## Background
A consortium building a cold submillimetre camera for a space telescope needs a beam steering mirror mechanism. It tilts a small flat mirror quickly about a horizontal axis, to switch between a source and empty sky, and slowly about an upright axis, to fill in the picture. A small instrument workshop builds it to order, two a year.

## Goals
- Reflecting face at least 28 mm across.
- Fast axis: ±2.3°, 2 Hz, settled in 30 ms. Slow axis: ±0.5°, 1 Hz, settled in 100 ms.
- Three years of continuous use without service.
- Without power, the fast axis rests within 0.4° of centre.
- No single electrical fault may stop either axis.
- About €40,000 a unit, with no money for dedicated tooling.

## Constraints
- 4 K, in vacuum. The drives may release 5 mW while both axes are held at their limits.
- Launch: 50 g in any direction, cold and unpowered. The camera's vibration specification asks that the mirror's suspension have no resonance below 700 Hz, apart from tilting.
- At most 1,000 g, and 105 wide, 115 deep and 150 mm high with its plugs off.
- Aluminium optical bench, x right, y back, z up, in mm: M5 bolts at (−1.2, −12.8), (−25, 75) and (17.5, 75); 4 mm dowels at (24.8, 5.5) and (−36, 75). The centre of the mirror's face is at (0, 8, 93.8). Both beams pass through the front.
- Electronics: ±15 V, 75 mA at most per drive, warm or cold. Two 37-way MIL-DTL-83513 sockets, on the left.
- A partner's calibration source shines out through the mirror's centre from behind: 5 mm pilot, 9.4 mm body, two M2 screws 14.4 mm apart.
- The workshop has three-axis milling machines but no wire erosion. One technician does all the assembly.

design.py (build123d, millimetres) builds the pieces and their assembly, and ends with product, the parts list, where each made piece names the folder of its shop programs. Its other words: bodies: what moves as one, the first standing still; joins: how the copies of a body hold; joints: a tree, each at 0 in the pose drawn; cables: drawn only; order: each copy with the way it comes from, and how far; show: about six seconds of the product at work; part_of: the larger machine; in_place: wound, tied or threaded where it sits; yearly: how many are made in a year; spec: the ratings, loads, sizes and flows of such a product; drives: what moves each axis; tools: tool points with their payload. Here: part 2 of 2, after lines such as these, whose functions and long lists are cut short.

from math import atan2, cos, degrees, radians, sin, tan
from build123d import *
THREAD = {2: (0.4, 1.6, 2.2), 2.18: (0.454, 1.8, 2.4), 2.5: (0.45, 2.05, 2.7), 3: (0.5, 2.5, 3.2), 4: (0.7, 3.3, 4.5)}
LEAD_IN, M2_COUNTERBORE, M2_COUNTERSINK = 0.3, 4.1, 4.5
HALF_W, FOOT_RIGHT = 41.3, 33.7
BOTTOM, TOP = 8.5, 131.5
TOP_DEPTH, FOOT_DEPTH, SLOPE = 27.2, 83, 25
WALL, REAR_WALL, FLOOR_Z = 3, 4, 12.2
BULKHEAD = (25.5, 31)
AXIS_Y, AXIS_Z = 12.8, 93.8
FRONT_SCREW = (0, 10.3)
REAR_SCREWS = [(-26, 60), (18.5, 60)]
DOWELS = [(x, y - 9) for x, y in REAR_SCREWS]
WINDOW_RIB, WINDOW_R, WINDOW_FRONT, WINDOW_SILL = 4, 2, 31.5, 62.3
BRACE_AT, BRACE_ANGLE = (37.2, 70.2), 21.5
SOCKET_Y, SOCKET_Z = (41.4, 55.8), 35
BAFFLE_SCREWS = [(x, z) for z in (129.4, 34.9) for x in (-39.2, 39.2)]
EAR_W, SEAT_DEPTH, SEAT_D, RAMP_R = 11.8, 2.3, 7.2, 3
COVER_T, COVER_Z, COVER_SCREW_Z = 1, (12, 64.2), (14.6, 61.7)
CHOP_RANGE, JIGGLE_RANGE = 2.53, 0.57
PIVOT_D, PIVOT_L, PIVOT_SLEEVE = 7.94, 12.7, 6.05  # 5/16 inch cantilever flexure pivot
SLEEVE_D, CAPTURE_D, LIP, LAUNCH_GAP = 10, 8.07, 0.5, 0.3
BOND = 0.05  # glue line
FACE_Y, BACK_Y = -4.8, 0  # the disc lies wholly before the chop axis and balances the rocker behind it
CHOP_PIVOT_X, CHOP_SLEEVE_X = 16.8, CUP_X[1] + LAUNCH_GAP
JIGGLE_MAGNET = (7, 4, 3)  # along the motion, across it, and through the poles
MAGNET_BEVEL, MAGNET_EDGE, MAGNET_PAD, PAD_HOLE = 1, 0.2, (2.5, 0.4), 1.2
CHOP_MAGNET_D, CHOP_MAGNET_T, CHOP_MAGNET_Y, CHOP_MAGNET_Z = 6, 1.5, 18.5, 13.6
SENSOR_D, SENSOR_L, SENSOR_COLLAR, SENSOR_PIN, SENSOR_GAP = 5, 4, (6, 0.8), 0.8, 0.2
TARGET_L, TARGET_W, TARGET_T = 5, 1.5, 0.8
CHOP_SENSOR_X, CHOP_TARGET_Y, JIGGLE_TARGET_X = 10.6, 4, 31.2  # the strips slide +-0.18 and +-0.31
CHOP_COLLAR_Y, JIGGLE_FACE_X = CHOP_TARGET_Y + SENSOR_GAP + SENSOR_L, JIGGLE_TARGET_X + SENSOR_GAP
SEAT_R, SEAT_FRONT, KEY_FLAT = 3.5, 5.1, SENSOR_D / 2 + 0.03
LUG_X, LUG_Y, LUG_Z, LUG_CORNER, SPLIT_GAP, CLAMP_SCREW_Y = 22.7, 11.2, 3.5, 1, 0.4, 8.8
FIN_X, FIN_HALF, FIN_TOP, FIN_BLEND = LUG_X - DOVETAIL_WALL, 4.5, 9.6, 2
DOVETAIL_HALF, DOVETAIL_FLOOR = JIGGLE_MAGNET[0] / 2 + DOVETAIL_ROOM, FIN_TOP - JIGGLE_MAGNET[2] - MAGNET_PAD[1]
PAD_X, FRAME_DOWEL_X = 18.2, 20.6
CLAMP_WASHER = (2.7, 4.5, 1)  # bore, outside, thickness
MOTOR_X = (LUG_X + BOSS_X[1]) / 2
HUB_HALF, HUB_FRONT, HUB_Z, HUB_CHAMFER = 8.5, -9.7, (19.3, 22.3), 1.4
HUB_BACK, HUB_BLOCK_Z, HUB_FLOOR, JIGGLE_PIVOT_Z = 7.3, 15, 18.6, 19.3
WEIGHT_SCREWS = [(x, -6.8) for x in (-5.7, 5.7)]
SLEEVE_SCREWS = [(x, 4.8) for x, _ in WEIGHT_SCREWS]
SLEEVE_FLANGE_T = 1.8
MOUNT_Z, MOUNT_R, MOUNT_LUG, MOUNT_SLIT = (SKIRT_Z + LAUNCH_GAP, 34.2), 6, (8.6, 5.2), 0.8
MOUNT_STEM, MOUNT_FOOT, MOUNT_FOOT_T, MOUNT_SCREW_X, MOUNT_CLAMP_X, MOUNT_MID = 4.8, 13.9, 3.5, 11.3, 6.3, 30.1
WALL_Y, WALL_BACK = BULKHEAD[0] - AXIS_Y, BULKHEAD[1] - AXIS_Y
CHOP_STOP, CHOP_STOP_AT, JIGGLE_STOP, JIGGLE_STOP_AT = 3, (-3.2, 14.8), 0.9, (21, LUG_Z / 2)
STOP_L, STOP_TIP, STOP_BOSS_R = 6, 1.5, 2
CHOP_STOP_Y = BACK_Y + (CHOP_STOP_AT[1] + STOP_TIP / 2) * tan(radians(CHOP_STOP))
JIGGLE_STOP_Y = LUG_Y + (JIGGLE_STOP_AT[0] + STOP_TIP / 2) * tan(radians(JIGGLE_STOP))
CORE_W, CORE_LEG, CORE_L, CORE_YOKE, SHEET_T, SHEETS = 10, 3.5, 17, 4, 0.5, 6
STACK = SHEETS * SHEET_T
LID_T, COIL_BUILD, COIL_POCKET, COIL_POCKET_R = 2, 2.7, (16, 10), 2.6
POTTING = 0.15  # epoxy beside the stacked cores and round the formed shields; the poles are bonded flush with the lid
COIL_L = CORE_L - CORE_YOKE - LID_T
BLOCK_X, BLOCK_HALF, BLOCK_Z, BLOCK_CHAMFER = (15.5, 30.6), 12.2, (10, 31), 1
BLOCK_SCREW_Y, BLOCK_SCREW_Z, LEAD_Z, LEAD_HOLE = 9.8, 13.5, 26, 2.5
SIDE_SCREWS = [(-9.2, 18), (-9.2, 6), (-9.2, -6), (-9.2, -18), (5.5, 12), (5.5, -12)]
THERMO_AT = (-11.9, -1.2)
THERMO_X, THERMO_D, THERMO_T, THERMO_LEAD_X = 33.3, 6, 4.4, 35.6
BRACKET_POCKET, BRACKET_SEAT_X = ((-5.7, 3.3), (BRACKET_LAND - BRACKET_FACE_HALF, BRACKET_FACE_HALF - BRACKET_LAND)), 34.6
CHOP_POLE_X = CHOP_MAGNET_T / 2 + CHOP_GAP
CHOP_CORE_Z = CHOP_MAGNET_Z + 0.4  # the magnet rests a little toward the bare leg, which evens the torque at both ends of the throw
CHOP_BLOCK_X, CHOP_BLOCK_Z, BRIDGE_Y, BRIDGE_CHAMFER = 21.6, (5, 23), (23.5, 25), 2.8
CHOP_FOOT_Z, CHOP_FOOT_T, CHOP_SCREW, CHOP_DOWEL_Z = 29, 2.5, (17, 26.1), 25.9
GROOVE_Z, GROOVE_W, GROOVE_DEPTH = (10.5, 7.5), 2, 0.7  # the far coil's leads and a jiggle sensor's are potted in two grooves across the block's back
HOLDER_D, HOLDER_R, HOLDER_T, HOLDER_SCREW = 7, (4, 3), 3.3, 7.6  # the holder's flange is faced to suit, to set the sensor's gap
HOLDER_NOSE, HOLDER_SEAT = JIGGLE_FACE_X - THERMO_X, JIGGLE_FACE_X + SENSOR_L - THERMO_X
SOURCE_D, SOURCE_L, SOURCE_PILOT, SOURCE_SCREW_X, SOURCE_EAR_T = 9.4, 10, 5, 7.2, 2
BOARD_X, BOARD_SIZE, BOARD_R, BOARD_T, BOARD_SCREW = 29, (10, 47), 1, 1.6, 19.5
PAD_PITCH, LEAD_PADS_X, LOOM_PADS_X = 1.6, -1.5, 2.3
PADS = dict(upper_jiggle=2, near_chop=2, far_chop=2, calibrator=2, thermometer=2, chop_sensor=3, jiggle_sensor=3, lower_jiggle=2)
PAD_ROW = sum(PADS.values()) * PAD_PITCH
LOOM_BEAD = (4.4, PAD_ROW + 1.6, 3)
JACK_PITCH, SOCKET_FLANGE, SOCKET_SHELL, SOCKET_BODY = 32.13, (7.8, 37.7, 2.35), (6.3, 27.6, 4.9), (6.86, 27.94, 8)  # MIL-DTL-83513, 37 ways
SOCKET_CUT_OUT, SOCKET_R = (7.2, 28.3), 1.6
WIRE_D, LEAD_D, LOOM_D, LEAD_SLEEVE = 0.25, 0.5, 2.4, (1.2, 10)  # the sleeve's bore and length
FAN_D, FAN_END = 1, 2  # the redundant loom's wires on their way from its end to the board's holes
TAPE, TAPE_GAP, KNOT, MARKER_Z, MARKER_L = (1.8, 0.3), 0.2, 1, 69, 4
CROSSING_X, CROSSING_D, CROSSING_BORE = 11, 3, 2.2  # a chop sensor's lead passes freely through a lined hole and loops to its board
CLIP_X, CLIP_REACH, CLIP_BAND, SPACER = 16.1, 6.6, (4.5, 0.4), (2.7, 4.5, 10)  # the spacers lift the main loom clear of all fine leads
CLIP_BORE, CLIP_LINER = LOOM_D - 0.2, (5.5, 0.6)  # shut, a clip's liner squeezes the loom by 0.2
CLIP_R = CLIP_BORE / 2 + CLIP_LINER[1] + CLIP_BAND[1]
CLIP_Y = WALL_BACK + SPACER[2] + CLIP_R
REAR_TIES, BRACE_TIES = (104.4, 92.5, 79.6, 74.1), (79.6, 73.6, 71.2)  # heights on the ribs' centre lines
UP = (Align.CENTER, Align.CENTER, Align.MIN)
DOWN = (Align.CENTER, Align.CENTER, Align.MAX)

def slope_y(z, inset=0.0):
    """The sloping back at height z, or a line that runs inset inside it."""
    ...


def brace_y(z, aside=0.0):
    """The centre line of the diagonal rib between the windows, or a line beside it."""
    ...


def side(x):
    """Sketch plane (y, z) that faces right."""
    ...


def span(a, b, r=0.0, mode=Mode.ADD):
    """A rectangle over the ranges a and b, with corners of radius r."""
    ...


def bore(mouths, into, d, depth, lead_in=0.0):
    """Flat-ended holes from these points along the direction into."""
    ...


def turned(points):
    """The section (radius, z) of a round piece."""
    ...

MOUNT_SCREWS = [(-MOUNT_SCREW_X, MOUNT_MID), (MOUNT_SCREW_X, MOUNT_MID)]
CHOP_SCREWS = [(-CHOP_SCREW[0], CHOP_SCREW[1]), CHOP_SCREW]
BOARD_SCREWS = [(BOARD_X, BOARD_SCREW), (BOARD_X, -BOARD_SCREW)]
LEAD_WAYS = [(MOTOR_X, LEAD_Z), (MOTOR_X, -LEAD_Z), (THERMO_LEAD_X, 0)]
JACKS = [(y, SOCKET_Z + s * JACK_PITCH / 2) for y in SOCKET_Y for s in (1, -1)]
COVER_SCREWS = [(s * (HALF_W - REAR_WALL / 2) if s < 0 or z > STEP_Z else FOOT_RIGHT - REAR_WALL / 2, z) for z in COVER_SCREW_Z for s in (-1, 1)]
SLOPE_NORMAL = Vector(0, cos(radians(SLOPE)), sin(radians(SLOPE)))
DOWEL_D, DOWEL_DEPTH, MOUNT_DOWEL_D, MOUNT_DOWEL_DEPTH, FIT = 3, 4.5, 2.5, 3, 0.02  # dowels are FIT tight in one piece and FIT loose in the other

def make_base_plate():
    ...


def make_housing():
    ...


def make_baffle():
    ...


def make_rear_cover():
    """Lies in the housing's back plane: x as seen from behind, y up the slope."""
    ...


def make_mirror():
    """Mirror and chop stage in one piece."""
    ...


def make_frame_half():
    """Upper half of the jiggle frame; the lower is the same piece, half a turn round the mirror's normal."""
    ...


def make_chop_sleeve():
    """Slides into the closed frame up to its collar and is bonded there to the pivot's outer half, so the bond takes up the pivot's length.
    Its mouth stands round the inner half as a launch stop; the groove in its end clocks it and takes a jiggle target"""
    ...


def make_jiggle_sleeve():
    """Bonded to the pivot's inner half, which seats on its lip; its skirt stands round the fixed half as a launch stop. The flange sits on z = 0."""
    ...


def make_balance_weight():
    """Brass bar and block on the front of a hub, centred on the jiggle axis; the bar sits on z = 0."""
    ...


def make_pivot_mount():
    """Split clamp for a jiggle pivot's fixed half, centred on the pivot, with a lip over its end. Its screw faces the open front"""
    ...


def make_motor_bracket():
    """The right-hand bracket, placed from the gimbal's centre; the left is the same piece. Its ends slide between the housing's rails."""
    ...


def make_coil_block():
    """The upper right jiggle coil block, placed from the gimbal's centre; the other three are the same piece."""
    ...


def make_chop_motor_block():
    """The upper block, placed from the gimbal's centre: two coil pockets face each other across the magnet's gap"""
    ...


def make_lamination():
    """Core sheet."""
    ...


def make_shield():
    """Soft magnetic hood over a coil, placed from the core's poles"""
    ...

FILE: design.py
def make_sensor_holder():
    """Its flange sits on z = 0 and its barrel runs down through the motor bracket; the raised ear clocks the sensor by its flat"""
    with BuildPart() as holder:
        with BuildSketch():
            Circle(HOLDER_R[0])
            with Locations((0, HOLDER_SCREW / 2)):
                SlotCenterToCenter(HOLDER_SCREW, 2 * HOLDER_R[1], rotation=90)
        extrude(amount=HOLDER_T)
        with BuildSketch(Plane.XY.offset(HOLDER_SEAT)):
            span((-HOLDER_R[0], HOLDER_R[0]), (-HOLDER_R[0], KEY_FLAT))
        extrude(amount=HOLDER_T, mode=Mode.SUBTRACT)
        Cylinder(HOLDER_D / 2 - FIT, -HOLDER_NOSE, align=DOWN)
        chamfer(holder.edges().sort_by(Axis.Z)[0], LEAD_IN)
        bore([(0, 0, HOLDER_SEAT)], (0, 0, -1), SENSOR_D + BOND, SENSOR_L)
        with Locations((0, HOLDER_SCREW, HOLDER_T)):
            CounterSinkHole(THREAD[2][2] / 2, M2_COUNTERSINK / 2, HOLDER_T, 90)
    return holder.part


def make_target():
    """Soft iron strip in front of a position sensor; it slides along its y"""
    with BuildPart() as target:
        Box(TARGET_L, TARGET_W, TARGET_T, align=UP)
    return target.part


def make_terminal_board():
    """Joins the fine leads of one channel to its loom"""
    with BuildPart() as board:
        with BuildSketch():
            RectangleRounded(*BOARD_SIZE, BOARD_R)
            with Locations((0, BOARD_SCREW), (0, -BOARD_SCREW)):
                Circle(THREAD[3][2] / 2, mode=Mode.SUBTRACT)
        extrude(amount=BOARD_T)
    return board.part


# ---- Bought parts ----
def make_pivot_half(leaf, upper):
    """One sleeve of a flexure pivot with its core segment; the lower carries the wide leaf, the upper the two narrow ones."""
    s, end, seat, core = (1 if upper else -1), PIVOT_L / 2, 3.3, 2.6
    with BuildPart() as half:
        with BuildSketch(Plane.XY.offset(s * end)):
            Circle(PIVOT_D / 2)
            Circle(seat, mode=Mode.SUBTRACT)
        extrude(amount=-s * PIVOT_SLEEVE)
        for outside, length in ((seat, PIVOT_SLEEVE), (seat - 0.15, PIVOT_L)):
            with BuildSketch(Plane.XY.offset(s * end)):
                Circle(outside)
                Circle(core, mode=Mode.SUBTRACT)
                span((-seat, seat), (s * 0.5, s * seat), mode=Mode.INTERSECT)
            extrude(amount=-s * length)
        for z0, z1 in ((3.1, 6), (-6, -3.1)) if upper else ((-2.9, 2.9),):
            with Locations(Pos(0, 0, z0) * Rot(0, 0, 135 if upper else 225) * Pos(0.1, 0, 0)):
                Box(2 * core + 0.1, leaf, z1 - z0, align=UP)
    return half.part


def make_coil():
    """Slips over one leg of a core; placed from the core's poles."""
    with BuildPart() as coil:
        with BuildSketch(Plane(origin=((CORE_W - CORE_LEG) / 2, 0, LID_T))):
            RectangleRounded(CORE_LEG + 2 * COIL_BUILD, STACK + 2 * COIL_BUILD, COIL_BUILD)
            Rectangle(CORE_LEG + 2 * POTTING, STACK + 2 * POTTING, mode=Mode.SUBTRACT)
        extrude(amount=COIL_L)
    return coil.part


def make_jiggle_magnet():
    with BuildPart() as magnet:
        Box(*JIGGLE_MAGNET)
        chamfer(magnet.edges().filter_by(Axis.Y).group_by(Axis.Z)[-1], MAGNET_BEVEL)
        chamfer(magnet.edges().filter_by(Axis.Y).group_by(Axis.Z)[0], MAGNET_EDGE)
    return magnet.part


def make_magnet_pad():
    """A metered drop of epoxy, injected from the sleeve's seat while the magnet stands on two shims; the slot's floor is z = 0."""
    with BuildPart() as pad:
        Cylinder(MAGNET_PAD[0] / 2, MAGNET_PAD[1], align=UP)
        Cylinder(PAD_HOLE / 2, (DOVETAIL_FLOOR - SLEEVE_D / 2) / 2, align=DOWN)
    return pad.part


def make_chop_magnet():
    with BuildPart() as magnet:
        Cylinder(CHOP_MAGNET_D / 2, CHOP_MAGNET_T)
    return magnet.part


def make_sensor():
    """Its collar sits on z = 0 and it looks down; pins and resistors lie along x, and the collar's flat faces y."""
    with BuildPart() as sensor:
        Cylinder(SENSOR_D / 2, SENSOR_L, align=DOWN)
        chamfer(sensor.edges().sort_by(Axis.Z)[0], LEAD_IN)
        with BuildSketch():
            Circle(SENSOR_COLLAR[0] / 2)
            span((-SENSOR_D, SENSOR_D), (SENSOR_D / 2, SENSOR_D), mode=Mode.SUBTRACT)
        extrude(amount=SENSOR_COLLAR[1])
        with GridLocations(0.8, 1, 3, 1):
            Cylinder(0.2, SENSOR_COLLAR[1] + SENSOR_PIN, align=UP)
    return sensor.part


def make_thermometer():
    with BuildPart() as bobbin:
        Cylinder(THERMO_D / 2, THERMO_T, align=UP)
        Hole(2.5 / 2)
    return bobbin.part


def make_calibrator():
    """Its flange sits on z = 0; the light pipe runs down to the mirror's hole."""
    with BuildPart() as source:
        with BuildSketch():
            SlotCenterToCenter(2 * SOURCE_SCREW_X, 4.6)
            with GridLocations(2 * SOURCE_SCREW_X, 1, 2, 1):
                Circle(THREAD[2][2] / 2, mode=Mode.SUBTRACT)
        extrude(amount=SOURCE_EAR_T)
        tip, pilot = BACK_Y + 0.8 - WALL_BACK, SOURCE_PILOT / 2 - 0.02
        revolve(turned([(0, SOURCE_L), (0, 2), (0.8, 2), (0.8, tip), (1.1, tip), (1.1, -4), (pilot - LEAD_IN, -4), (pilot, LEAD_IN - 4), (pilot, 0),
                        (SOURCE_D / 2, 0), (SOURCE_D / 2, SOURCE_L - 0.5), (SOURCE_D / 2 - 0.5, SOURCE_L)]), Axis.Z)
        with GridLocations(4, 0.8, 2, 2):
            Cylinder(0.2, SOURCE_L + SENSOR_PIN, align=UP)
    return source.part


def d_shape(inset):
    """The keyed outline of a micro-D shell, or a line inside it."""
    with BuildSketch(Plane.XY.offset(SOCKET_FLANGE[2])) as shape:
        Trapezoid(SOCKET_SHELL[1] - 2 * inset + 1, SOCKET_SHELL[0] - 2 * inset, 80, rotation=90)
        fillet(shape.vertices(), 2.2 - inset)
    return shape.sketch


def contacts():
    with BuildSketch(Plane.XY.offset(SOCKET_FLANGE[2])) as rows:
        for x, count in ((0.55, 19), (-0.55, 18)):
            with Locations((x, 0)), GridLocations(1, 1.27, 1, count):
                Circle(0.4)
    return rows.sketch


def make_connector():
    """Micro-D shell and contacts, with the back potted; the flange sits on z = 0 and the long side lies along y."""
    with BuildPart() as socket:
        with BuildSketch():
            RectangleRounded(*SOCKET_FLANGE[:2], 0.8)
            with GridLocations(1, JACK_PITCH, 1, 2):
                Circle(THREAD[2.18][2] / 2, mode=Mode.SUBTRACT)
        extrude(amount=SOCKET_FLANGE[2])
        with BuildSketch():
            RectangleRounded(*SOCKET_BODY[:2], SOCKET_R - 0.3)
        extrude(amount=-SOCKET_BODY[2])
        extrude(d_shape(0), amount=SOCKET_SHELL[2])
        extrude(d_shape(0.5), amount=SOCKET_SHELL[2], mode=Mode.SUBTRACT)
        extrude(contacts(), amount=SOCKET_SHELL[2] - 1.3)
    return socket.part


def make_insulator():
    with BuildPart() as insert:
        extrude(d_shape(0.5), amount=SOCKET_SHELL[2] - 0.3)
        extrude(d_shape(0.7).moved(Pos(0, 0, 2.8)), amount=SOCKET_SHELL[2], mode=Mode.SUBTRACT)
        extrude(contacts(), amount=SOCKET_SHELL[2], mode=Mode.SUBTRACT)
    return insert.part


JACK_STUD, JACK_HEAD, JACK_HEX = 6, 4.8, 3.18


def make_jackpost():
    with BuildPart() as post:
        revolve(turned([(0, -JACK_STUD), (1.09, -JACK_STUD), (1.09, 0), (1.75, 0), (1.75, 0.7), (0, 0.7)]), Axis.Z)
        with BuildSketch(Plane.XY.offset(0.7)):
            RegularPolygon(JACK_HEX / 2, 6, major_radius=False)
        extrude(amount=JACK_HEAD - 0.7)
        bore([(0, 0, JACK_HEAD)], (0, 0, -1), 2.18, JACK_HEAD - 1.2, 0.2)
    return post.part


LOOM_X = REAR_WALL + LOOM_D / 2 + 0.1  # from the outside of the left wall


def tie_loop(grow):
    """The line round a rib and its loom, or one that runs grow outside it."""
    y, nose, half = WINDOW_RIB / 2 + grow, LOOM_X + LOOM_D / 2 + 0.1 + grow, LOOM_D / 2 - 0.1 + grow
    with BuildSketch(mode=Mode.PRIVATE) as loop:
        Polygon((-grow, -y), (REAR_WALL + grow / 2, -y), (nose, -half), (nose, half), (REAR_WALL + grow / 2, y), (-grow, y), align=None)
        if grow:
            fillet(loop.vertices(), grow)
    return loop.sketch


def make_tie():
    """Two turns of lacing tape round a rib and its loom, knotted inside; the rib runs along z with its outer face on x = 0."""
    width, thick = TAPE
    with BuildPart() as tie:
        for s in (1, -1):
            extrude((tie_loop(thick) - tie_loop(0)).moved(Pos(0, 0, s * TAPE_GAP / 2)), amount=(width - TAPE_GAP) / 2, dir=(0, 0, s))
        with Locations((LOOM_X + LOOM_D / 2 + thick + KNOT / 2 - 0.1, 0, 0)):
            Box(KNOT, width, width)
    return tie.part


def make_marker():
    """Black heat-shrink sleeve that marks the redundant loom."""
    with BuildPart() as marker:
        Cylinder(LOOM_D / 2 + 0.3, MARKER_L)
        Hole(LOOM_D / 2)
    return marker.part


def make_loom_clip():
    """Lined P-clip; its two tabs lie on z = 0 round the screw, and the loom runs along x."""
    width, thick = CLIP_BAND
    with BuildPart() as clip:
        with BuildSketch(side(0)):
            span((-width / 2, CLIP_REACH), (0, 2 * thick))
            with Locations((CLIP_REACH, CLIP_R)):
                Circle(CLIP_R)
        extrude(amount=width / 2, both=True)
        with Locations(Plane(origin=(0, CLIP_REACH, CLIP_R), z_dir=(1, 0, 0))):
            Cylinder(CLIP_R - thick, CLIP_LINER[0])
            Cylinder(CLIP_BORE / 2, CLIP_LINER[0], mode=Mode.SUBTRACT)
        bore([(0, 0, 0)], (0, 0, 1), THREAD[2.5][2], 2 * thick)
    return clip.part

def make_lead_sleeve(hole, inside, length):
    """PTFE sleeving that lines a lead's way through the bulkhead; its flared end sits on z = 0."""
    with BuildPart() as sleeve:
        Cylinder(hole / 2 + 0.04, length, align=UP)
        Cylinder(hole / 2 + 0.3, 0.5, align=DOWN)
        Hole(inside / 2)
    return sleeve.part


def pad_height(name):
    """Height of the middle of a lead's pads on the right-hand board."""
    before = sum(list(PADS.values())[:list(PADS).index(name)])
    return (sum(PADS.values()) / 2 - before - PADS[name] / 2) * PAD_PITCH


def make_lead_clamp():
    """A bead of epoxy along a board's row of pads, which takes the fine leads' pull off their solder."""
    with BuildPart() as bead:
        with BuildSketch():
            SlotOverall(PAD_ROW + 1, 2.4, rotation=90)
        extrude(amount=1.2)
        fillet(bead.edges().group_by(Axis.Z)[-1], 0.6)
        for name, count in PADS.items():
            spots, d = ((-PAD_PITCH / 2, PAD_PITCH / 2), WIRE_D) if count == 2 else ((0,), LEAD_D)
            bore([(0, spot - pad_height(name), 0) for spot in spots], (0, 0, 1), d + 2 * BOND, 1.2)
    return bead.part


def make_loom_clamp(main):
    """A bead of epoxy over a board's loom holes, in which the wires fan out, so that no pull or shaking reaches their solder.
    The main loom stands in it upright; the redundant one's wires come in at its end."""
    with BuildPart() as bead:
        with BuildSketch():
            RectangleRounded(*LOOM_BEAD[:2], 1)
        extrude(amount=LOOM_BEAD[2])
        fillet(bead.edges().group_by(Axis.Z)[-1], 0.6)
        if main:
            bore([(0, CLIP_REACH, 0)], (0, 0, 1), LOOM_D, LOOM_BEAD[2])
        else:
            with BuildSketch():
                span((-FAN_D / 2 - BOND, FAN_D / 2 + BOND), (-FAN_END - FAN_D, LOOM_BEAD[1]))
            extrude(amount=(LOOM_D + FAN_D) / 2 + BOND, mode=Mode.SUBTRACT)
    return bead.part


def make_lead_bush():
    """Epoxy round a sensor's pins, which takes the lead's pull; it sits on the collar."""
    with BuildPart() as bush:
        Cylinder(SENSOR_D / 2 - 0.5, SENSOR_PIN + 0.4, align=UP)
        with BuildSketch():
            span((-SENSOR_D, 1.2), (-LEAD_D / 2 - BOND, LEAD_D / 2 + BOND))
        extrude(amount=SENSOR_D, mode=Mode.SUBTRACT)
    return bush.part


def hex_socket(top, across, depth):
    with BuildSketch(Plane.XY.offset(top)) as socket:
        RegularPolygon(across / 2, 6, major_radius=False)
    extrude(socket.sketch, amount=-depth, mode=Mode.SUBTRACT)


def shank(d, length):
    return [(0, -length), (0.38 * d, -length), (d / 2, 0.12 * d - length)]


def make_cap_screw(d, length):
    head, key = {2: (3.8, 1.5), 2.5: (4.5, 2), 4: (7, 3)}[d]
    with BuildPart() as screw:
        revolve(turned([*shank(d, length), (d / 2, 0), (head / 2, 0), (head / 2, 0.9 * d), (0.45 * head, d), (0, d)]), Axis.Z)
        hex_socket(d, key, 0.55 * d)
    return screw.part


def make_countersunk_screw(length):
    with BuildPart() as screw:
        revolve(turned([*shank(2, length), (1, -1.24), (2.24, 0), (0, 0)]), Axis.Z)
        hex_socket(0, 1.3, 0.85)
    return screw.part


def make_pan_screw(d, length, head, high):
    with BuildPart() as screw:
        revolve(turned([*shank(d, length), (d / 2, 0), (head / 2, 0), (head / 2, high), (0, high)]), Axis.Z)
        fillet(screw.edges().sort_by(Axis.Z)[-1], 0.6 * high)
        with Locations((0, 0, high)):
            for turn in (0, 90):
                Box(head / 2, head / 8, 0.6 * high, rotation=(0, 0, turn), align=DOWN, mode=Mode.SUBTRACT)
    return screw.part


def make_set_screw():
    with BuildPart() as screw:
        revolve(turned([*shank(2, STOP_L), (1, 0), (0, 0)]), Axis.Z)
        hex_socket(0, 0.9, 1.2)
    return screw.part


def make_washer(inside, outside, thickness):
    with BuildPart() as washer:
        Cylinder(outside / 2, thickness, align=UP)
        Hole(inside / 2)
    return washer.part


def make_dowel(d, length):
    with BuildPart() as pin:
        Cylinder(d / 2, length, align=UP)
        chamfer(pin.edges().filter_by(GeomType.CIRCLE), d / 10)
    return pin.part


# ---- Places ----
X, Y, Z = Vector(1, 0, 0), Vector(0, 1, 0), Vector(0, 0, 1)
CENTRE = Vector(0, AXIS_Y, AXIS_Z)
GIMBAL = Pos(CENTRE)
TWINS = [GIMBAL, GIMBAL * Rot(0, 180, 0)]  # right or upper, then left or lower


def at(origin, z_dir, x_dir=None):
    return Location(Plane(origin=origin, z_dir=z_dir, x_dir=x_dir))


def twice(*places):
    return [twin * place for twin in TWINS for place in places]


BLOCKS = twice(Pos(0, 0, 0), Rot(180, 0, 0))
JIGGLE_CORES = twice(*[at((MOTOR_X, 0, s * BLOCK_Z[0]), s * Z, Y) for s in (1, -1)])
CHOP_CORES = twice(*[at((s * CHOP_POLE_X, CHOP_MAGNET_Y, CHOP_CORE_Z), s * X, Z) for s in (1, -1)])
CORES = JIGGLE_CORES + CHOP_CORES
CHOP_PIVOTS = twice(at((CHOP_PIVOT_X + PIVOT_L / 2, 0, 0), X, Y))
JIGGLE_PIVOTS = twice(at((0, 0, JIGGLE_PIVOT_Z + PIVOT_L / 2), Z, X))
FRAME_CLAMPS = twice(*[at((MOTOR_X, y, -LUG_Z), -Z) for y in (-CLAMP_SCREW_Y, CLAMP_SCREW_Y)])
MOUNT_CLAMPS = twice(at((MOUNT_CLAMP_X, -MOUNT_R, MOUNT_MID), -Y))
SENSORS = twice(at((CHOP_SENSOR_X, CHOP_COLLAR_Y, 0), Y, Z)) + twice(at((THERMO_X + HOLDER_SEAT, 0, 0), X, -Y))  # chop slides along z, jiggle along y
TARGETS = twice(at((CHOP_SENSOR_X, CHOP_TARGET_Y, 0), -Y, X)) + twice(at((JIGGLE_TARGET_X, 0, 0), -X, Z))
BOARDS = twice(at((BOARD_X, WALL_BACK, 0), Y, X))
CLIPS = [GIMBAL * at((s * CLIP_X, WALL_BACK, 0), Y, X) for s in (1, -1)]
SOCKETS = [at((-HALF_W, y, SOCKET_Z), -X, -Y) for y in SOCKET_Y]
REAR_RIB, BRACE = Vector(0, -sin(radians(SLOPE)), cos(radians(SLOPE))), Vector(0, sin(radians(BRACE_ANGLE)), cos(radians(BRACE_ANGLE)))
TIES = [at((-HALF_W, slope_y(z, WINDOW_RIB / 2), z), REAR_RIB, X) for z in REAR_TIES] + [at((-HALF_W, brace_y(z), z), BRACE, X) for z in BRACE_TIES]

if __name__ == "__main__":
    half, block, bracket, chop_block = make_frame_half(), make_coil_block(), make_motor_bracket(), make_chop_motor_block()
    chop_sleeve, jiggle_sleeve, mount, holder = make_chop_sleeve(), make_jiggle_sleeve(), make_pivot_mount(), make_sensor_holder()
    lamination, shield, coil, weight = make_lamination(), make_shield(), make_coil(), make_balance_weight()
    chop_magnet, jiggle_magnet, magnet_pad = make_chop_magnet(), make_jiggle_magnet(), make_magnet_pad()
    target, sensor, thermometer, board = make_target(), make_sensor(), make_thermometer(), make_terminal_board()
    chop_fixed, chop_moving = make_pivot_half(0.1, True), make_pivot_half(0.1, False)
    jiggle_fixed, jiggle_moving = make_pivot_half(0.2, True), make_pivot_half(0.2, False)
    connector, insulator, jackpost, tie = make_connector(), make_insulator(), make_jackpost(), make_tie()
    washer, clamp_washer, spacer, clip = make_washer(4.3, 9, 0.8), make_washer(*CLAMP_WASHER), make_washer(*SPACER), make_loom_clip()
    m4x10, m25x16, m25x12, m25x8, m25x6, m2x8, m2x6 = (make_cap_screw(*size) for size in ((4, 10), (2.5, 16), (2.5, 12), (2.5, 8), (2.5, 6), (2, 8), (2, 6)))
    sunk5, sunk6, sunk8 = (make_countersunk_screw(length) for length in (5, 6, 8))
    cover_screw, board_screw, stop = make_pan_screw(2, 4, 4, 1.6), make_pan_screw(3, 6, 5.6, 2.4), make_set_screw()
    lead_sleeve, crossing_sleeve = make_lead_sleeve(LEAD_HOLE, *LEAD_SLEEVE), make_lead_sleeve(CROSSING_D, CROSSING_BORE, WALL_BACK - WALL_Y)
    lead_clamp, lead_bush = make_lead_clamp(), make_lead_bush()
    dowel, small_dowel = make_dowel(DOWEL_D, 8), make_dowel(MOUNT_DOWEL_D, 2 * MOUNT_DOWEL_DEPTH)
    assembly = Compound(children=[
        Pos(0, 0, 0) * make_base_plate(),  # Base plate-1
        Pos(0, 0, 0) * make_housing(),  # Housing-1
        Pos(0, 0, 0) * make_baffle(),  # Baffle-1
        at((0, slope_y(COVER_Z[0]), COVER_Z[0]), SLOPE_NORMAL, -X) * make_rear_cover(),  # Rear cover-1
        GIMBAL * make_mirror(),  # Mirror-1
        *[p * half for p in TWINS],  # Frame half
        *[p * chop_sleeve for p in twice(at((CHOP_SLEEVE_X, 0, 0), X, Z))],  # Chop sleeve
        *[p * chop_fixed for p in CHOP_PIVOTS],  # Chop pivot outer half
        *[p * chop_moving for p in CHOP_PIVOTS],  # Chop pivot inner half
        *[p * jiggle_sleeve for p in twice(Pos(0, 0, HUB_Z[1]))],  # Jiggle sleeve
        *[p * weight for p in twice(Pos(0, 0, HUB_Z[1]))],  # Balance weight
        *[p * jiggle_fixed for p in JIGGLE_PIVOTS],  # Jiggle pivot outer half
        *[p * jiggle_moving for p in JIGGLE_PIVOTS],  # Jiggle pivot inner half
        *[p * mount for p in twice(Pos(0, 0, MOUNT_MID))],  # Pivot mount
        *[p * chop_magnet for p in twice(at((0, CHOP_MAGNET_Y, CHOP_MAGNET_Z), X, Z))],  # Chop magnet
        *[p * jiggle_magnet for p in twice(*[at((s * MOTOR_X, 0, FIN_TOP - JIGGLE_MAGNET[2] / 2), Z, Y) for s in (1, -1)])],  # Jiggle magnet
        *[p * magnet_pad for p in twice(*[Pos(s * MOTOR_X, 0, DOVETAIL_FLOOR) for s in (1, -1)])],  # Magnet pad
        *[p * bracket for p in TWINS],  # Motor bracket
        *[p * block for p in BLOCKS],  # Coil block
        *[p * chop_block for p in TWINS],  # Chop motor block
        *[p * at((0, STACK / 2 - k * SHEET_T, 0), -Y, X) * lamination for p in CORES for k in range(SHEETS)],  # Core lamination
        *[p * coil for p in CORES],  # Coil
        *[p * shield for p in CORES],  # Coil shield
        *[p * target for p in TARGETS],  # Target
        *[p * sensor for p in SENSORS],  # Position sensor
        *[p * holder for p in twice(at((THERMO_X, 0, 0), X, -Y))],  # Sensor holder
        *[p * thermometer for p in twice(at((THERMO_X, *THERMO_AT), X))],  # Thermometer
        GIMBAL * at((0, WALL_BACK, 0), Y, X) * make_calibrator(),  # Calibrator-1
        *[p * board for p in BOARDS],  # Terminal board
        *[p * connector for p in SOCKETS],  # Connector
        *[p * insulator for p in SOCKETS],  # Connector insulator
        *[at((-HALF_W - SOCKET_FLANGE[2], *p), -X) * jackpost for p in JACKS],  # Jackpost
        *[p * tie for p in TIES],  # Lacing tie
        *[p * lead_sleeve for p in twice(*[at((x, WALL_BACK, z), -Y) for x, z in LEAD_WAYS])],  # Lead sleeve
        *[p * crossing_sleeve for p in twice(at((CROSSING_X, WALL_Y, 0), Y))],  # Crossing sleeve
        *[p * Pos(LEAD_PADS_X, 0, BOARD_T) * lead_clamp for p in BOARDS],  # Lead clamp
        BOARDS[0] * Pos(LOOM_PADS_X, 0, BOARD_T) * make_loom_clamp(True),  # Main loom clamp-1
        BOARDS[1] * Pos(LOOM_PADS_X, 0, BOARD_T) * make_loom_clamp(False),  # Redundant loom clamp-1
        *[p * Pos(0, 0, SENSOR_COLLAR[1]) * lead_bush for p in SENSORS],  # Lead bush
        *[p * spacer for p in CLIPS],  # Clip spacer
        *[p * Pos(0, 0, SPACER[2]) * clip for p in CLIPS],  # Loom clip
        at((LOOM_X - HALF_W, slope_y(MARKER_Z, WINDOW_RIB / 2), MARKER_Z), REAR_RIB) * make_marker(),  # Marker sleeve-1
        *[Pos(*p, BOTTOM - DOWEL_DEPTH) * dowel for p in DOWELS],  # Base dowel
        *[p * small_dowel for p in twice(at((0, WALL_Y - MOUNT_DOWEL_DEPTH, MOUNT_MID), Y))],  # Mount dowel
        *[p * small_dowel for p in twice(at((0, WALL_BACK + CHOP_FOOT_T, CHOP_DOWEL_Z), -Y))],  # Motor dowel
        *[p * small_dowel for p in twice(Pos(FRAME_DOWEL_X, CLAMP_SCREW_Y, -MOUNT_DOWEL_DEPTH))],  # Frame dowel
        *[Pos(*p, FLOOR_Z) * washer for p in (FRONT_SCREW, *REAR_SCREWS)],  # Washer
        *[Pos(*p, FLOOR_Z + 0.8) * m4x10 for p in (FRONT_SCREW, *REAR_SCREWS)],  # Housing screw
        *[at((x, -SEAT_DEPTH, z), -Y) * m25x8 for x, z in BAFFLE_SCREWS],  # Baffle screw
        *[p * m25x8 for p in twice(*[at((HALF_W, y, z), X) for y, z in SIDE_SCREWS])],  # Side screw
        *[p * m25x6 for p in twice(at((BLOCK_X[1], *THERMO_AT), -X))],  # Thermometer screw
        *[p * clamp_washer for p in FRAME_CLAMPS + MOUNT_CLAMPS],  # Clamp washer
        *[p * Pos(0, 0, CLAMP_WASHER[2]) * m25x8 for p in FRAME_CLAMPS],  # Frame screw
        *[p * sunk5 for p in twice(*[Pos(x, y, HUB_Z[1] + SLEEVE_FLANGE_T) for x, y in SLEEVE_SCREWS])],  # Sleeve screw
        *[p * sunk5 for p in twice(*[Pos(x, y, HUB_Z[1] + SLEEVE_FLANGE_T) for x, y in WEIGHT_SCREWS])],  # Weight screw
        *[p * Pos(0, 0, CLAMP_WASHER[2]) * m25x12 for p in MOUNT_CLAMPS],  # Clamp screw
        *[p * m25x8 for p in twice(*[at((x, WALL_Y - MOUNT_FOOT_T, z), -Y) for x, z in MOUNT_SCREWS])],  # Mount screw
        *[p * at((BRACKET_SEAT_X, s * BLOCK_SCREW_Y, BLOCK_SCREW_Z), X) * m2x8 for p in BLOCKS for s in (1, -1)],  # Block screw
        *[p * sunk8 for p in twice(*[at((x, WALL_BACK + CHOP_FOOT_T, z), Y) for x, z in CHOP_SCREWS])],  # Motor screw
        *[p * stop for p in twice(at((CHOP_STOP_AT[0], CHOP_STOP_Y + STOP_L, CHOP_STOP_AT[1]), Y))],  # Stop screw
        *[p * stop for p in twice(at((JIGGLE_STOP_AT[0], JIGGLE_STOP_Y + STOP_L, JIGGLE_STOP_AT[1]), Y))],  # Stop screw
        *[p * m2x6 for p in twice(at((SOURCE_SCREW_X, WALL_BACK + SOURCE_EAR_T, 0), Y))],  # Calibrator screw
        *[p * sunk6 for p in twice(at((THERMO_X + HOLDER_T, 0, -HOLDER_SCREW), X))],  # Holder screw
        *[p * Pos(0, 0, SPACER[2] + 2 * CLIP_BAND[1]) * m25x16 for p in CLIPS],  # Clip screw
        *[p * board_screw for p in twice(*[at((x, WALL_BACK + BOARD_T, z), Y) for x, z in BOARD_SCREWS])],  # Board screw
        *[at(Vector(x, slope_y(z), z) + SLOPE_NORMAL * COVER_T, SLOPE_NORMAL) * cover_screw for x, z in COVER_SCREWS],  # Cover screw
    ])


# ---- Cables ----
def run(corners, d, s=0, first="fixed", moving=0):
    """A cable round these corners. With s = 1 or -1 they are measured from the gimbal's centre, for the right or the left channel.
    Its first points ride on the body named first."""
    points = [CENTRE + (s * x, y, s * z) if s else Vector(x, y, z) for x, y, z in corners]
    ways = [(b - a).normalized() for a, b in zip(points, points[1:])]
    through = [(points[0], ways[0])]
    for corner, before, after in zip(points[1:], ways, ways[1:]):
        back = 3.2 * d * tan(radians(before.get_angle(after)) / 2)
        through += [(corner - before * back, before), (corner + after * back, after)]
    through.append((points[-1], ways[-1]))
    return {"d": d, "finish": "white plastic",
            "through": [[first if k < moving else "fixed", [round(c, 2) for c in p], [round(c, 3) for c in way]] for k, (p, way) in enumerate(through)]}


def landing(name, y):
    """The last two corners of a lead, which comes down on its pads from y."""
    return [(BOARD_X + LEAD_PADS_X, h, pad_height(name)) for h in (y, WALL_BACK + BOARD_T)]


def pair(name, route, y, s):
    """Two wires side by side along the route, each to its own pad."""
    return [run([*[(a + k * WIRE_D / 2, b + k * WIRE_D / 2, c + k * WIRE_D / 2) for a, b, c in route],
                 *[(a, b, c + k * PAD_PITCH / 2) for a, b, c in landing(name, y)]], WIRE_D, s) for k in (1, -1)]


def leads(s):
    """The leads of one channel, all inside the line of the sloping back. Its jiggle sensor lies on the far side, away from its own coils,
    and that lead crosses in a groove of the other channel's chop motor, which is idle while it works. Each sensor has a three-core cable."""
    tail, coil_end, outer, low = SENSOR_COLLAR[1] + SENSOR_PIN, LID_T + COIL_L, 6.3, 23
    coil_x, end_x, coil_z, groove_y = CHOP_POLE_X + coil_end, CHOP_BLOCK_X + 0.9, CHOP_CORE_Z + outer, BRIDGE_Y[1] - GROOVE_DEPTH / 2
    wires = []
    for name, k in (("upper", 1), ("lower", -1)):
        wires += pair(name + "_jiggle", [(MOTOR_X, outer, k * (BLOCK_Z[0] + coil_end)), (MOTOR_X, outer, k * LEAD_Z), (MOTOR_X, WALL_BACK + 1.3, k * LEAD_Z),
                                         (end_x + 0.5, WALL_BACK + 2.3, k * 22.5), (end_x + 1.5, low, k * 15.5)], low, s)
    wires += pair("near_chop", [(coil_x, 20.5, coil_z), (end_x, 20.5, coil_z), (end_x + 0.5, low, CHOP_CORE_Z)], low, s)
    wires += pair("far_chop", [(-coil_x, 20.5, coil_z), (-end_x, 20.5, coil_z), (-end_x, groove_y, GROOVE_Z[0]), (end_x, groove_y, GROOVE_Z[0])], low + 1, s)
    y = WALL_BACK + SOURCE_L + SENSOR_PIN
    wires += pair("calibrator", [(2, y, 0), (2, y + 1.2, 0), (6, y + 1.2, 1.5), (10, low + 1, 3.5), (end_x, low + 1, 3.5)], low + 1, s)
    x = THERMO_LEAD_X
    wires += pair("thermometer", [(x + 0.3, THERMO_AT[0] + THERMO_D / 2 - 0.2, 0), (x + 0.3, -5, 0), (x + 0.3, -2.6, 3.6), (x + 0.3, 1.5, 3.6), (x + 0.3, 4.5, 0.6),
                                  (x - 0.25, 7, 0), (x - 0.25, low + 1, 0)], low + 1, s)
    pins_x, high, z = THERMO_X + HOLDER_SEAT + tail - LEAD_D / 2, low + 2.5, -GROOVE_Z[1]
    fixed = [(-pins_x, 1, 0), (-pins_x, 3.5, 0), (-x - 0.25, 7, 0), (-x - 0.25, high, 0), (-end_x - 3, high, z), (-end_x, groove_y, z), (end_x, groove_y, z),
             *landing("jiggle_sensor", groove_y)]
    x = CHOP_SENSOR_X
    crossing = [(x, CHOP_COLLAR_Y + tail, 0), (x, low + 0.5, 0), (x + 2.8, low + 0.5, -3.5), (end_x, low + 0.5, -3.5), *landing("chop_sensor", low + 0.5)]
    return [*wires, run(fixed, LEAD_D, s), run(crossing, LEAD_D, s, "jiggle stage", 1)]


def looms():
    """The main loom rises from its board's bead, crosses in two clips and runs down the diagonal rib to the front socket, the redundant one down the rear rib to the other.
    Each goes straight into its socket's potted back."""
    x, plug_x, loop_x = LOOM_X - HALF_W, SOCKET_BODY[2] - HALF_W, SOCKET_BODY[2] - HALF_W + 8
    pads_x, pads_y = BOARD_X + LOOM_PADS_X, BULKHEAD[1] + BOARD_T
    cross_y, cross_z = AXIS_Y + CLIP_Y, AXIS_Z - CLIP_REACH
    rib, brace = (lambda z: (x, slope_y(z, WINDOW_RIB / 2), z)), (lambda z: (x, brace_y(z), z))
    socket = lambda y: [(loop_x, y, 50), (loop_x, y, SOCKET_Z + 3), (plug_x, y, SOCKET_Z + 3)]
    main = [(pads_x, pads_y, cross_z), (pads_x, cross_y, cross_z), (-CLIP_X - 4.5, cross_y, cross_z), brace(88), brace(66), *socket(SOCKET_Y[0])]
    spare = [(-pads_x - 2, pads_y + LOOM_D / 2, 111.5), rib(108.5), rib(63), *socket(SOCKET_Y[1])]
    fan = [spare[0], *[(-pads_x, pads_y + LOOM_D / 2, AXIS_Z + z) for z in (LOOM_BEAD[1] / 2 + 1.2, 0)], (-pads_x, pads_y, AXIS_Z - FAN_END)]
    return [run(main, LOOM_D), run(spare, LOOM_D), run(fan, FAN_D)]


# ---- Product ----
def copies(piece, *numbers):
    return [f"{piece}-{n}" for n in numbers]


def put(names, way, travel):
    return {"put": names if isinstance(names, list) else [names], "from": [round(c, 4) for c in way], "travel": travel}


def made(folder, finish, material="aluminium 6061-T6"):
    return {"folder": folder, "material": material, "finish": finish}


def screw(size):
    return {"bought": size, "finish": "#7a756c stainless steel"}


def pivot(name):
    return {"bought": name, "material": "stainless steel 420", "finish": "stainless steel", "grams": 1.3}


def magnet_piece(shape, grams):
    return {"bought": f"samarium-cobalt {shape}, 1.0 T", "finish": "dark grey steel", "grams": grams}


def core_steps(n):
    """Core n is stacked, then takes its coil from the pole end."""
    place, first = Plane(CORES[n - 1]), (n - 1) * SHEETS + 1
    return {"group": f"core {n}", "steps": [{"put": [f"Core lamination-{first}"]},
                                            *[put(f"Core lamination-{first + k}", -place.y_dir, 5) for k in range(1, SHEETS)], put(f"Coil-{n}", -place.z_dir, 16)]}


def core_in(n):
    way = Plane(CORES[n - 1]).z_dir
    return [put(f"@core {n}", way, 24), put(f"Coil shield-{n}", way, 22)]


def subassemblies(n, s):
    """What is built aside for the right or upper (n = 1, s = 1) and the left or lower (n = 2, s = -1) side."""
    a, b = 2 * n - 1, 2 * n
    return [
        {"group": f"jiggle pivot {n}", "steps": [{"put": [f"Jiggle sleeve-{n}"]}, put([f"Jiggle pivot outer half-{n}", f"Jiggle pivot inner half-{n}"], s * Z, 15)]},
        {"group": f"frame half {n}", "steps": [{"put": [f"Frame half-{n}"]}, put(f"Frame dowel-{n}", -s * Z, 8), put(f"Jiggle magnet-{a}", s * X, 8), put(f"Jiggle magnet-{b}", -s * X, 8),
                                               {"put": copies("Magnet pad", a, b), "in_place": "poured"}]},
        *[{"group": f"sensor {k}", "steps": [{"put": [f"Position sensor-{k}"]}, {"put": [f"Lead bush-{k}"], "in_place": "poured"}]} for k in (n, n + 2)],
        *[core_steps(k) for k in (a, b, a + 4, b + 4)],
        *[{"group": f"coil block {k}", "steps": [{"put": [f"Coil block-{k}"]}, *core_in(k)]} for k in (a, b)],
        {"group": f"jiggle motor {n}", "steps": [
            {"put": [f"Motor bracket-{n}"]}, put(f"Thermometer-{n}", s * X, 8), put(f"Thermometer screw-{n}", -s * X, 9),
            put(f"@coil block {a}", Y, 28), put(f"@coil block {b}", Y, 28), put(copies("Block screw", *range(4 * n - 3, 4 * n + 1)), s * X, 14),
            put(f"Sensor holder-{n}", s * X, 10), put(f"Holder screw-{n}", s * X, 10), put(f"@sensor {n + 2}", s * X, 10)]},
        {"group": f"chop motor {n}", "steps": [{"put": [f"Chop motor block-{n}"]}, *core_in(a + 4), *core_in(b + 4)]},
    ]


def glued():
    pairs = [("Main loom clamp-1", "Terminal board-1"), ("Redundant loom clamp-1", "Terminal board-2")]
    for n in (1, 2):
        pairs += [(f"Chop pivot inner half-{n}", "Mirror-1"), (f"Chop pivot outer half-{n}", f"Chop sleeve-{n}"), (f"Jiggle pivot inner half-{n}", f"Jiggle sleeve-{n}"),
                  (f"Chop magnet-{n}", "Mirror-1"), (f"Target-{n}", "Mirror-1"), (f"Target-{n + 2}", f"Chop sleeve-{n}"),
                  *[(f"Magnet pad-{k}", other) for k in (2 * n - 1, 2 * n) for other in (f"Jiggle magnet-{k}", f"Frame half-{n}")],
                  (f"Position sensor-{n}", f"Frame half-{n}"), (f"Position sensor-{n + 2}", f"Sensor holder-{n}"),
                  (f"Lead bush-{n}", f"Position sensor-{n}"), (f"Lead bush-{n + 2}", f"Position sensor-{n + 2}"), (f"Lead clamp-{n}", f"Terminal board-{n}"),
                  (f"Stop screw-{n}", f"Frame half-{n}"), (f"Stop screw-{n + 2}", "Housing-1")]
    for n in range(1, len(CORES) + 1):
        home, sheets = f"Coil block-{n}" if n <= 4 else f"Chop motor block-{(n - 3) // 2}", copies("Core lamination", *range((n - 1) * SHEETS + 1, n * SHEETS + 1))
        pairs += [*zip(sheets, sheets[1:]), (sheets[0], f"Coil-{n}"), (sheets[0], home), (f"Coil-{n}", home), (f"Coil shield-{n}", home)]
    return [[*pair, "glue"] for pair in pairs]


CHOP_PIVOT = "cantilever flexure pivot 7.94 x 12.7, 0.41 mN m a degree, 25 N"
JIGGLE_PIVOT = "cantilever flexure pivot 7.94 x 12.7, 3.23 mN m a degree, 245 N"
SOCKET = "micro-D connector M83513/02-F, 37 sockets, 3 A"

product = {
    "name": "SPIRE beam steering mirror",
    "yearly": 2,
    "part_of": "SPIRE submillimetre camera",
    "pieces": {
        "Base plate": made("base_plate", "#a98b4c aluminium"),
        "Housing": made("housing", "gold"),
        "Baffle": made("baffle", "#c28f58 aluminium"),
        "Rear cover": made("rear_cover", "#a98b4c aluminium"),
        "Mirror": made("mirror", "polished aluminium"),
        "Frame half": made("frame_half", "aluminium"),
        "Chop sleeve": made("chop_sleeve", "anodised aluminium"),
        "Jiggle sleeve": made("jiggle_sleeve", "aluminium"),
        "Balance weight": made("balance_weight", "#7d7655 brass", "brass C360"),
        "Pivot mount": made("pivot_mount", "aluminium"),
        "Motor bracket": made("motor_bracket", "aluminium"),
        "Coil block": made("coil_block", "#a9783f aluminium"),
        "Chop motor block": made("chop_motor_block", "#a9783f aluminium"),
        "Sensor holder": made("sensor_holder", "aluminium"),
        "Core lamination": made("core_lamination", "steel", "electrical steel M400-50A"),
        "Coil shield": made("coil_shield", "nickel", "electrical steel M400-50A"),
        "Target": made("target", "nickel", "steel DC01"),
        "Terminal board": made("terminal_board", "green plastic", "FR4"),
        "Chop pivot outer half": pivot(CHOP_PIVOT),
        "Chop pivot inner half": pivot(CHOP_PIVOT),
        "Jiggle pivot outer half": pivot(JIGGLE_PIVOT),
        "Jiggle pivot inner half": pivot(JIGGLE_PIVOT),
        "Coil": {"bought": "motor coil, 1800 turns of 0.1 mm copper, 88 ohm, 75 mA", "material": "copper", "finish": "copper", "grams": 3.4},
        "Chop magnet": magnet_piece(f"disc magnet {CHOP_MAGNET_D} x {CHOP_MAGNET_T}", 0.35),
        "Jiggle magnet": magnet_piece("block magnet {} x {} x {} with bevelled ends".format(*JIGGLE_MAGNET), 0.66),
        "Magnet pad": {"bought": "drop of Stycast 2850 epoxy resin", "finish": "black plastic", "grams": 0.006},
        "Position sensor": {"bought": "differential magnetoresistive position sensor with bias magnet, resistors 1.5 apart, 1 mA", "finish": "black plastic", "grams": 0.4},
        "Thermometer": {"bought": "cryogenic resistance thermometer in a copper bobbin, 10 uA", "material": "copper", "finish": "copper", "grams": 0.9,
                        "threads": [{"male": False, "d": 2.5, "pitch": 0.45, "from": [0, 0, 0], "to": [0, 0, THERMO_T]}]},
        "Calibrator": {"bought": "submillimetre calibration source with light pipe, two elements of 7 mA", "finish": "gold", "grams": 4},
        "Connector": {"bought": SOCKET, "material": "aluminium", "finish": "#d9c078 nickel", "grams": 4.5},
        "Connector insulator": {"bought": SOCKET, "finish": "black plastic", "grams": 0.5},
        "Jackpost": {"bought": "micro-D jackpost 2-56 UNC", "material": "stainless steel 303", "finish": "stainless steel", "grams": 0.4,
                     "threads": [{"male": True, "d": 2.18, "pitch": 0.454, "from": [0, 0, 0], "to": [0, 0, -JACK_STUD]}]},
        "Lacing tie": {"bought": "braided polyester lacing tape", "material": "fabric", "finish": "white plastic", "grams": 0.02},
        "Lead sleeve": {"bought": "PTFE sleeving 2.6 x 1.2, cut to length and flared", "material": "PTFE", "finish": "white plastic"},
        "Crossing sleeve": {"bought": "PTFE sleeving 3.1 x 2.2, cut to length and flared", "material": "PTFE", "finish": "white plastic"},
        "Lead clamp": {"bought": "bead of Stycast 2850 epoxy resin", "finish": "black plastic", "grams": 0.18},
        **{name: {"bought": f"bead of Stycast 2850 epoxy resin, {way}", "finish": "black plastic", "grams": 0.8}
           for name, way in (("Main loom clamp", "round an upright loom"), ("Redundant loom clamp", "over lying wires"))},
        "Lead bush": {"bought": "plug of Stycast 2850 epoxy resin", "finish": "black plastic", "grams": 0.03},
        "Marker sleeve": {"bought": "heat-shrink sleeve 3.2, cut to length", "material": "rubber FKM", "finish": "black rubber"},
        "Loom clip": {"bought": "P-clip for a 2.4 bundle, stainless steel band 4.5 wide, PTFE liner that shuts to 2.2, M2.5", "material": "stainless steel 304", "finish": "stainless steel", "grams": 0.3},

        "Clip spacer": {"bought": "aluminium spacer {} x {} x {}".format(*SPACER), "material": "aluminium", "finish": "aluminium"},
        "Base dowel": screw("ISO2338 3x8"),
        **{name: screw("ISO2338 2.5x6") for name in ("Mount dowel", "Motor dowel", "Frame dowel")},
        "Washer": {"bought": "ISO7089 M4", "finish": "gold"},
        "Clamp washer": {"bought": "Invar washer {} x {} x {}".format(*CLAMP_WASHER), "finish": "stainless steel", "grams": 0.08},
        # Every screw is locked with a dab of epoxy, and those in blind holes are of the vented kind; both are left undrawn
        "Housing screw": screw("ISO4762 M4x10"),
        **{name: screw("ISO4762 M2.5x8") for name in ("Baffle screw", "Side screw", "Mount screw", "Frame screw")},
        "Clamp screw": screw("ISO4762 M2.5x12"),
        "Clip screw": screw("ISO4762 M2.5x16"),
        "Thermometer screw": screw("ISO4762 M2.5x6"),
        "Motor screw": screw("ISO10642 M2x8"),
        "Calibrator screw": screw("ISO4762 M2x6"),
        "Holder screw": screw("ISO10642 M2x6"),
        "Block screw": screw("ISO4762 M2x8"),
        **{name: screw("ISO10642 M2x5") for name in ("Sleeve screw", "Weight screw")},
        "Stop screw": screw("ISO4026 M2x6"),
        "Board screw": screw("ISO7045 M3x6"),
        "Cover screw": screw("ISO7045 M2x4"),
    },
    "bodies": {
        "fixed": ["Base plate-1", "Housing-1"],
        "jiggle stage": [*[f"{piece}-{n}" for piece in ("Frame half", "Frame dowel", "Chop sleeve", "Chop pivot outer half", "Jiggle sleeve", "Jiggle pivot inner half",
                                                        "Balance weight", "Position sensor", "Lead bush", "Stop screw") for n in (1, 2)], *copies("Target", 3, 4),
                         *[f"{piece}-{n}" for piece in ("Jiggle magnet", "Magnet pad", "Frame screw", "Clamp washer", "Sleeve screw", "Weight screw") for n in (1, 2, 3, 4)]],
        "chop stage": ["Mirror-1", *[f"{piece}-{n}" for piece in ("Chop pivot inner half", "Chop magnet", "Target") for n in (1, 2)]],
    },
    "joins": [
        *glued(),
        # The frame's rear screws are tightened first, to 0.3 N m, which leaves the sleeves 0.04 of play; the front ones take that up, at 0.05 N m, before the sleeves' epoxy sets.
        # A stage's rest angle is set by running in its two stop screws to hold it there while its clamps are tightened; then they are backed off and locked.
        # Chop is set on the loose gimbal, centred by feelers at the mirror's rim. The mounts go onto the loose gimbal and are nipped there by their clamp screws.
        # Jiggle is set in the housing: feelers in both launch gaps carry the gimbal, the clamps are opened so that the pivots relax, and are shut again.
        # It is trimmed from the front, one clamp at a time, once motors and sensors are in.
        *[[f"Chop sleeve-{n}", f"Frame half-{k}", "clamp"] for n in (1, 2) for k in (1, 2)],
        *[[f"Jiggle pivot outer half-{n}", f"Pivot mount-{n}", "clamp"] for n in (1, 2)],
        *[[f"Base dowel-{n}", "Base plate-1", "press"] for n in (1, 2)],
        *[[f"{dowel}-{n}", "Housing-1", "press"] for dowel in ("Mount dowel", "Motor dowel") for n in (1, 2)],
        *[[f"Frame dowel-{n}", f"Frame half-{n}", "press"] for n in (1, 2)],
        *[[name, "Housing-1", "press"] for name in copies("Lead sleeve", *range(1, 7)) + copies("Crossing sleeve", 1, 2)],
        *[[f"Lacing tie-{n + 1}", "Housing-1", "tie"] for n in range(len(TIES))],
    ],
    "joints": [
        {"name": "jiggle", "type": "hinge", "on": "fixed", "moves": "jiggle stage", "at": list(CENTRE), "axis": [0, 0, 1], "range": [-JIGGLE_RANGE, JIGGLE_RANGE]},
        {"name": "chop", "type": "hinge", "on": "jiggle stage", "moves": "chop stage", "at": list(CENTRE), "axis": [1, 0, 0], "range": [-CHOP_RANGE, CHOP_RANGE]},
    ],
    # Jiggle: two coils in series give 190 mN m an ampere, rated at 22 mA and 40 at peak. The pivots' 6.5 mN m a degree, with 1.1 for the jiggle magnets and
    # 2.1 for the sensors' bias magnets, less 4.1 for the chop magnets' pull, take 3.2 mN m at the end of the range, and 3.8 with the stiffest pivots, cold.
    # Chop: two facing coils give 56 mN m an ampere there and no side force, rated at 60 mA and 75 at peak. The pivots' 2.07 mN m, with 0.23 for the bias magnets,
    # less 0.52 by which the poles draw the magnets on, take 1.8 mN m, and 2.1 with the stiffest pivots, cold: 38 mA and 2.5 mW. Both stages are balanced.
    # The chop coils stand on the housing, so that motor reaches past the jiggle joint, which only shifts its magnets in their gaps: "with"
    "drives": [
        {"joint": "jiggle", "by": ["Coil-1", "Jiggle magnet-1"], "rated": 0.0041, "peak": 0.0076, "speed": 25, "brake": False},
        {"joint": "chop", "by": ["Coil-5", "Chop magnet-1"], "rated": 0.0033, "peak": 0.0042, "speed": 250, "brake": False, "with": "jiggle"},
    ],
    "tools": [{"on": "Mirror-1", "at": list(CENTRE + Y * FACE_Y), "payload_kg": 0}],
    # Supply: the warm electronics, in a box of their own, feed two like channels. The main one comes in at the front socket and runs
    # to the right-hand board, the redundant one at the rear socket and to the left-hand board. Each loom has 30 wires of 36 AWG, 0.2 A,
    # in twisted sets. Drive and sense wires part at the board, so the cryostat's harness drops out of every reading:
    #   jiggle amplifier, +-15 V, 40 mA: Coil-1 and -2 in series (redundant: -3 and -4); two drive wires, two sense wires and a screen
    #   chop amplifier, +-15 V, 75 mA: Coil-5 and -6 in series (redundant: -7 and -8); two drive wires, two sense wires and a screen
    #   sensor source, 1 mA, and bridge input: Position sensor-1 for chop and -4 for jiggle (redundant: -2 and -3); five wires and a screen each
    #   thermometer source, 10 uA: Thermometer-1 (redundant: -2); calibrator source, 7 mA: one element each; four wires each
    # Each pair of coils is soldered in the sense in which both turn their stage the same way. The amplifiers limit the current, so there is no fuse.
    # There is no brake or stop button: the electronics short the coils, and the pivots centre the mirror.
    # Cold joints are soldered, not plugged. Connector, loom and board are joined on the bench, and the board is fed in lengthwise through the cut-out.
    # The fine leads are cut long and threaded through the bulkhead before their unit slides home, then soldered to the board's open face and staked.
    "cables": [*looms(), *leads(1), *leads(-1)],
    "order": [
        {"put": ["Base plate-1"]},
        put(copies("Base dowel", 1, 2), Z, 8),
        put("Housing-1", Z, 10),
        put(copies("Washer", 2, 3), Z, 60),
        put(copies("Housing screw", 2, 3), Z, 65),
        {"put": ["Washer-1"], "path": [[0, 0, 2], [0, -22, 0]]},
        {"put": ["Housing screw-1"], "path": [[0, 0, 11], [0, -22, 0]]},
        put(copies("Mount dowel", 1, 2), -Y, 32),
        put(copies("Motor dowel", 1, 2), Y, 32),
        put(copies("Crossing sleeve", 1, 2), -Y, 32),
        *subassemblies(1, 1),
        *subassemblies(2, -1),
        {"group": "chop stage", "steps": [
            {"put": ["Mirror-1"]}, put(copies("Target", 1, 2), Y, 24), put(copies("Chop magnet", 1, 2), X, 22),
            *[put([f"Chop pivot outer half-{n}", f"Chop pivot inner half-{n}"], way, 8) for n, way in ((1, X), (2, -X))]]},
        {"group": "gimbal", "steps": [
            {"put": ["@frame half 2"]}, put("@chop stage", Z, 40), put("@frame half 1", Z, 25),
            put(copies("Clamp washer", 1, 2), -Z, 4), put(copies("Clamp washer", 3, 4), Z, 4), put("Frame screw-2", -Z, 12), put("Frame screw-4", Z, 12),
            put("Chop sleeve-1", X, 12), put("Chop sleeve-2", -X, 12), put(copies("Stop screw", 1, 2), Y, 18), put("Frame screw-1", -Z, 12), put("Frame screw-3", Z, 12),
            put("Target-3", X, 4), put("Target-4", -X, 4), put("@sensor 1", Y, 20), put("@sensor 2", Y, 20),
            *[step for n, way in ((1, Z), (2, -Z)) for step in (
                put(f"@jiggle pivot {n}", way, 8), put(copies("Sleeve screw", 2 * n - 1, 2 * n), way, 14),
                put(f"Balance weight-{n}", way, 12), put(copies("Weight screw", 2 * n - 1, 2 * n), way, 14), put(f"Pivot mount-{n}", way, 8),
                put(f"Clamp washer-{n + 4}", -Y, 12), put(f"Clamp screw-{n}", -Y, 22))]]},
        put("@gimbal", -Y, 40),
        put(copies("Mount screw", 1, 2, 3, 4), -Y, 35),
        put(copies("Stop screw", 3, 4), Y, 30),
        put("@jiggle motor 1", -Y, 32),
        put(copies("Side screw", *range(1, 7)), X, 12),
        put("@jiggle motor 2", -Y, 32),
        put(copies("Side screw", *range(7, 13)), -X, 12),
        put(copies("Lead sleeve", *range(1, 7)), Y, 35),
        put("@chop motor 1", Y, 30),
        put("@chop motor 2", Y, 40),
        put(copies("Motor screw", 1, 2, 3, 4), Y, 35),
        put("Calibrator-1", Y, 35),
        put(copies("Calibrator screw", 1, 2), Y, 25),
        *[put([f"Connector-{n}", f"Connector insulator-{n}"], -X, 12) for n in (1, 2)],
        put(copies("Jackpost", 1, 2, 3, 4), -X, 12),
        put(copies("Terminal board", 1, 2), Y, 30),
        put(copies("Board screw", 1, 2, 3, 4), Y, 35),
        {"put": copies("Lead clamp", 1, 2), "in_place": "poured"},
        put(copies("Clip spacer", 1, 2), Y, 25),
        put(copies("Loom clip", 1, 2), Y, 20),
        put(copies("Clip screw", 1, 2), Y, 25),
        {"put": ["Marker sleeve-1"], "in_place": "threaded"},
        {"put": copies("Lacing tie", *range(1, len(TIES) + 1)), "in_place": "tied"},
        {"put": ["Main loom clamp-1", "Redundant loom clamp-1"], "in_place": "poured"},
        put("Rear cover-1", SLOPE_NORMAL, 10),
        put(copies("Cover screw", 1, 2, 3, 4), SLOPE_NORMAL, 8),
        put("Baffle-1", -Y, 20),
        put(copies("Baffle screw", 1, 2, 3, 4), -Y, 15),
    ],
    "show": [
        {"move": {"chop": CHOP_RANGE}, "seconds": 0.4},
        *[step for k in (1, 0, -1) for step in (
            {"move": {"jiggle": k * JIGGLE_RANGE}, "seconds": 0.5}, {"move": {"chop": -CHOP_RANGE}, "seconds": 0.6}, {"move": {"chop": CHOP_RANGE}, "seconds": 0.6})],
        {"move": {"chop": 0, "jiggle": 0}, "seconds": 0.5},
    ],
    "spec": {"grams": 800, "size": [92, 104, 133], "volts": 15},
}
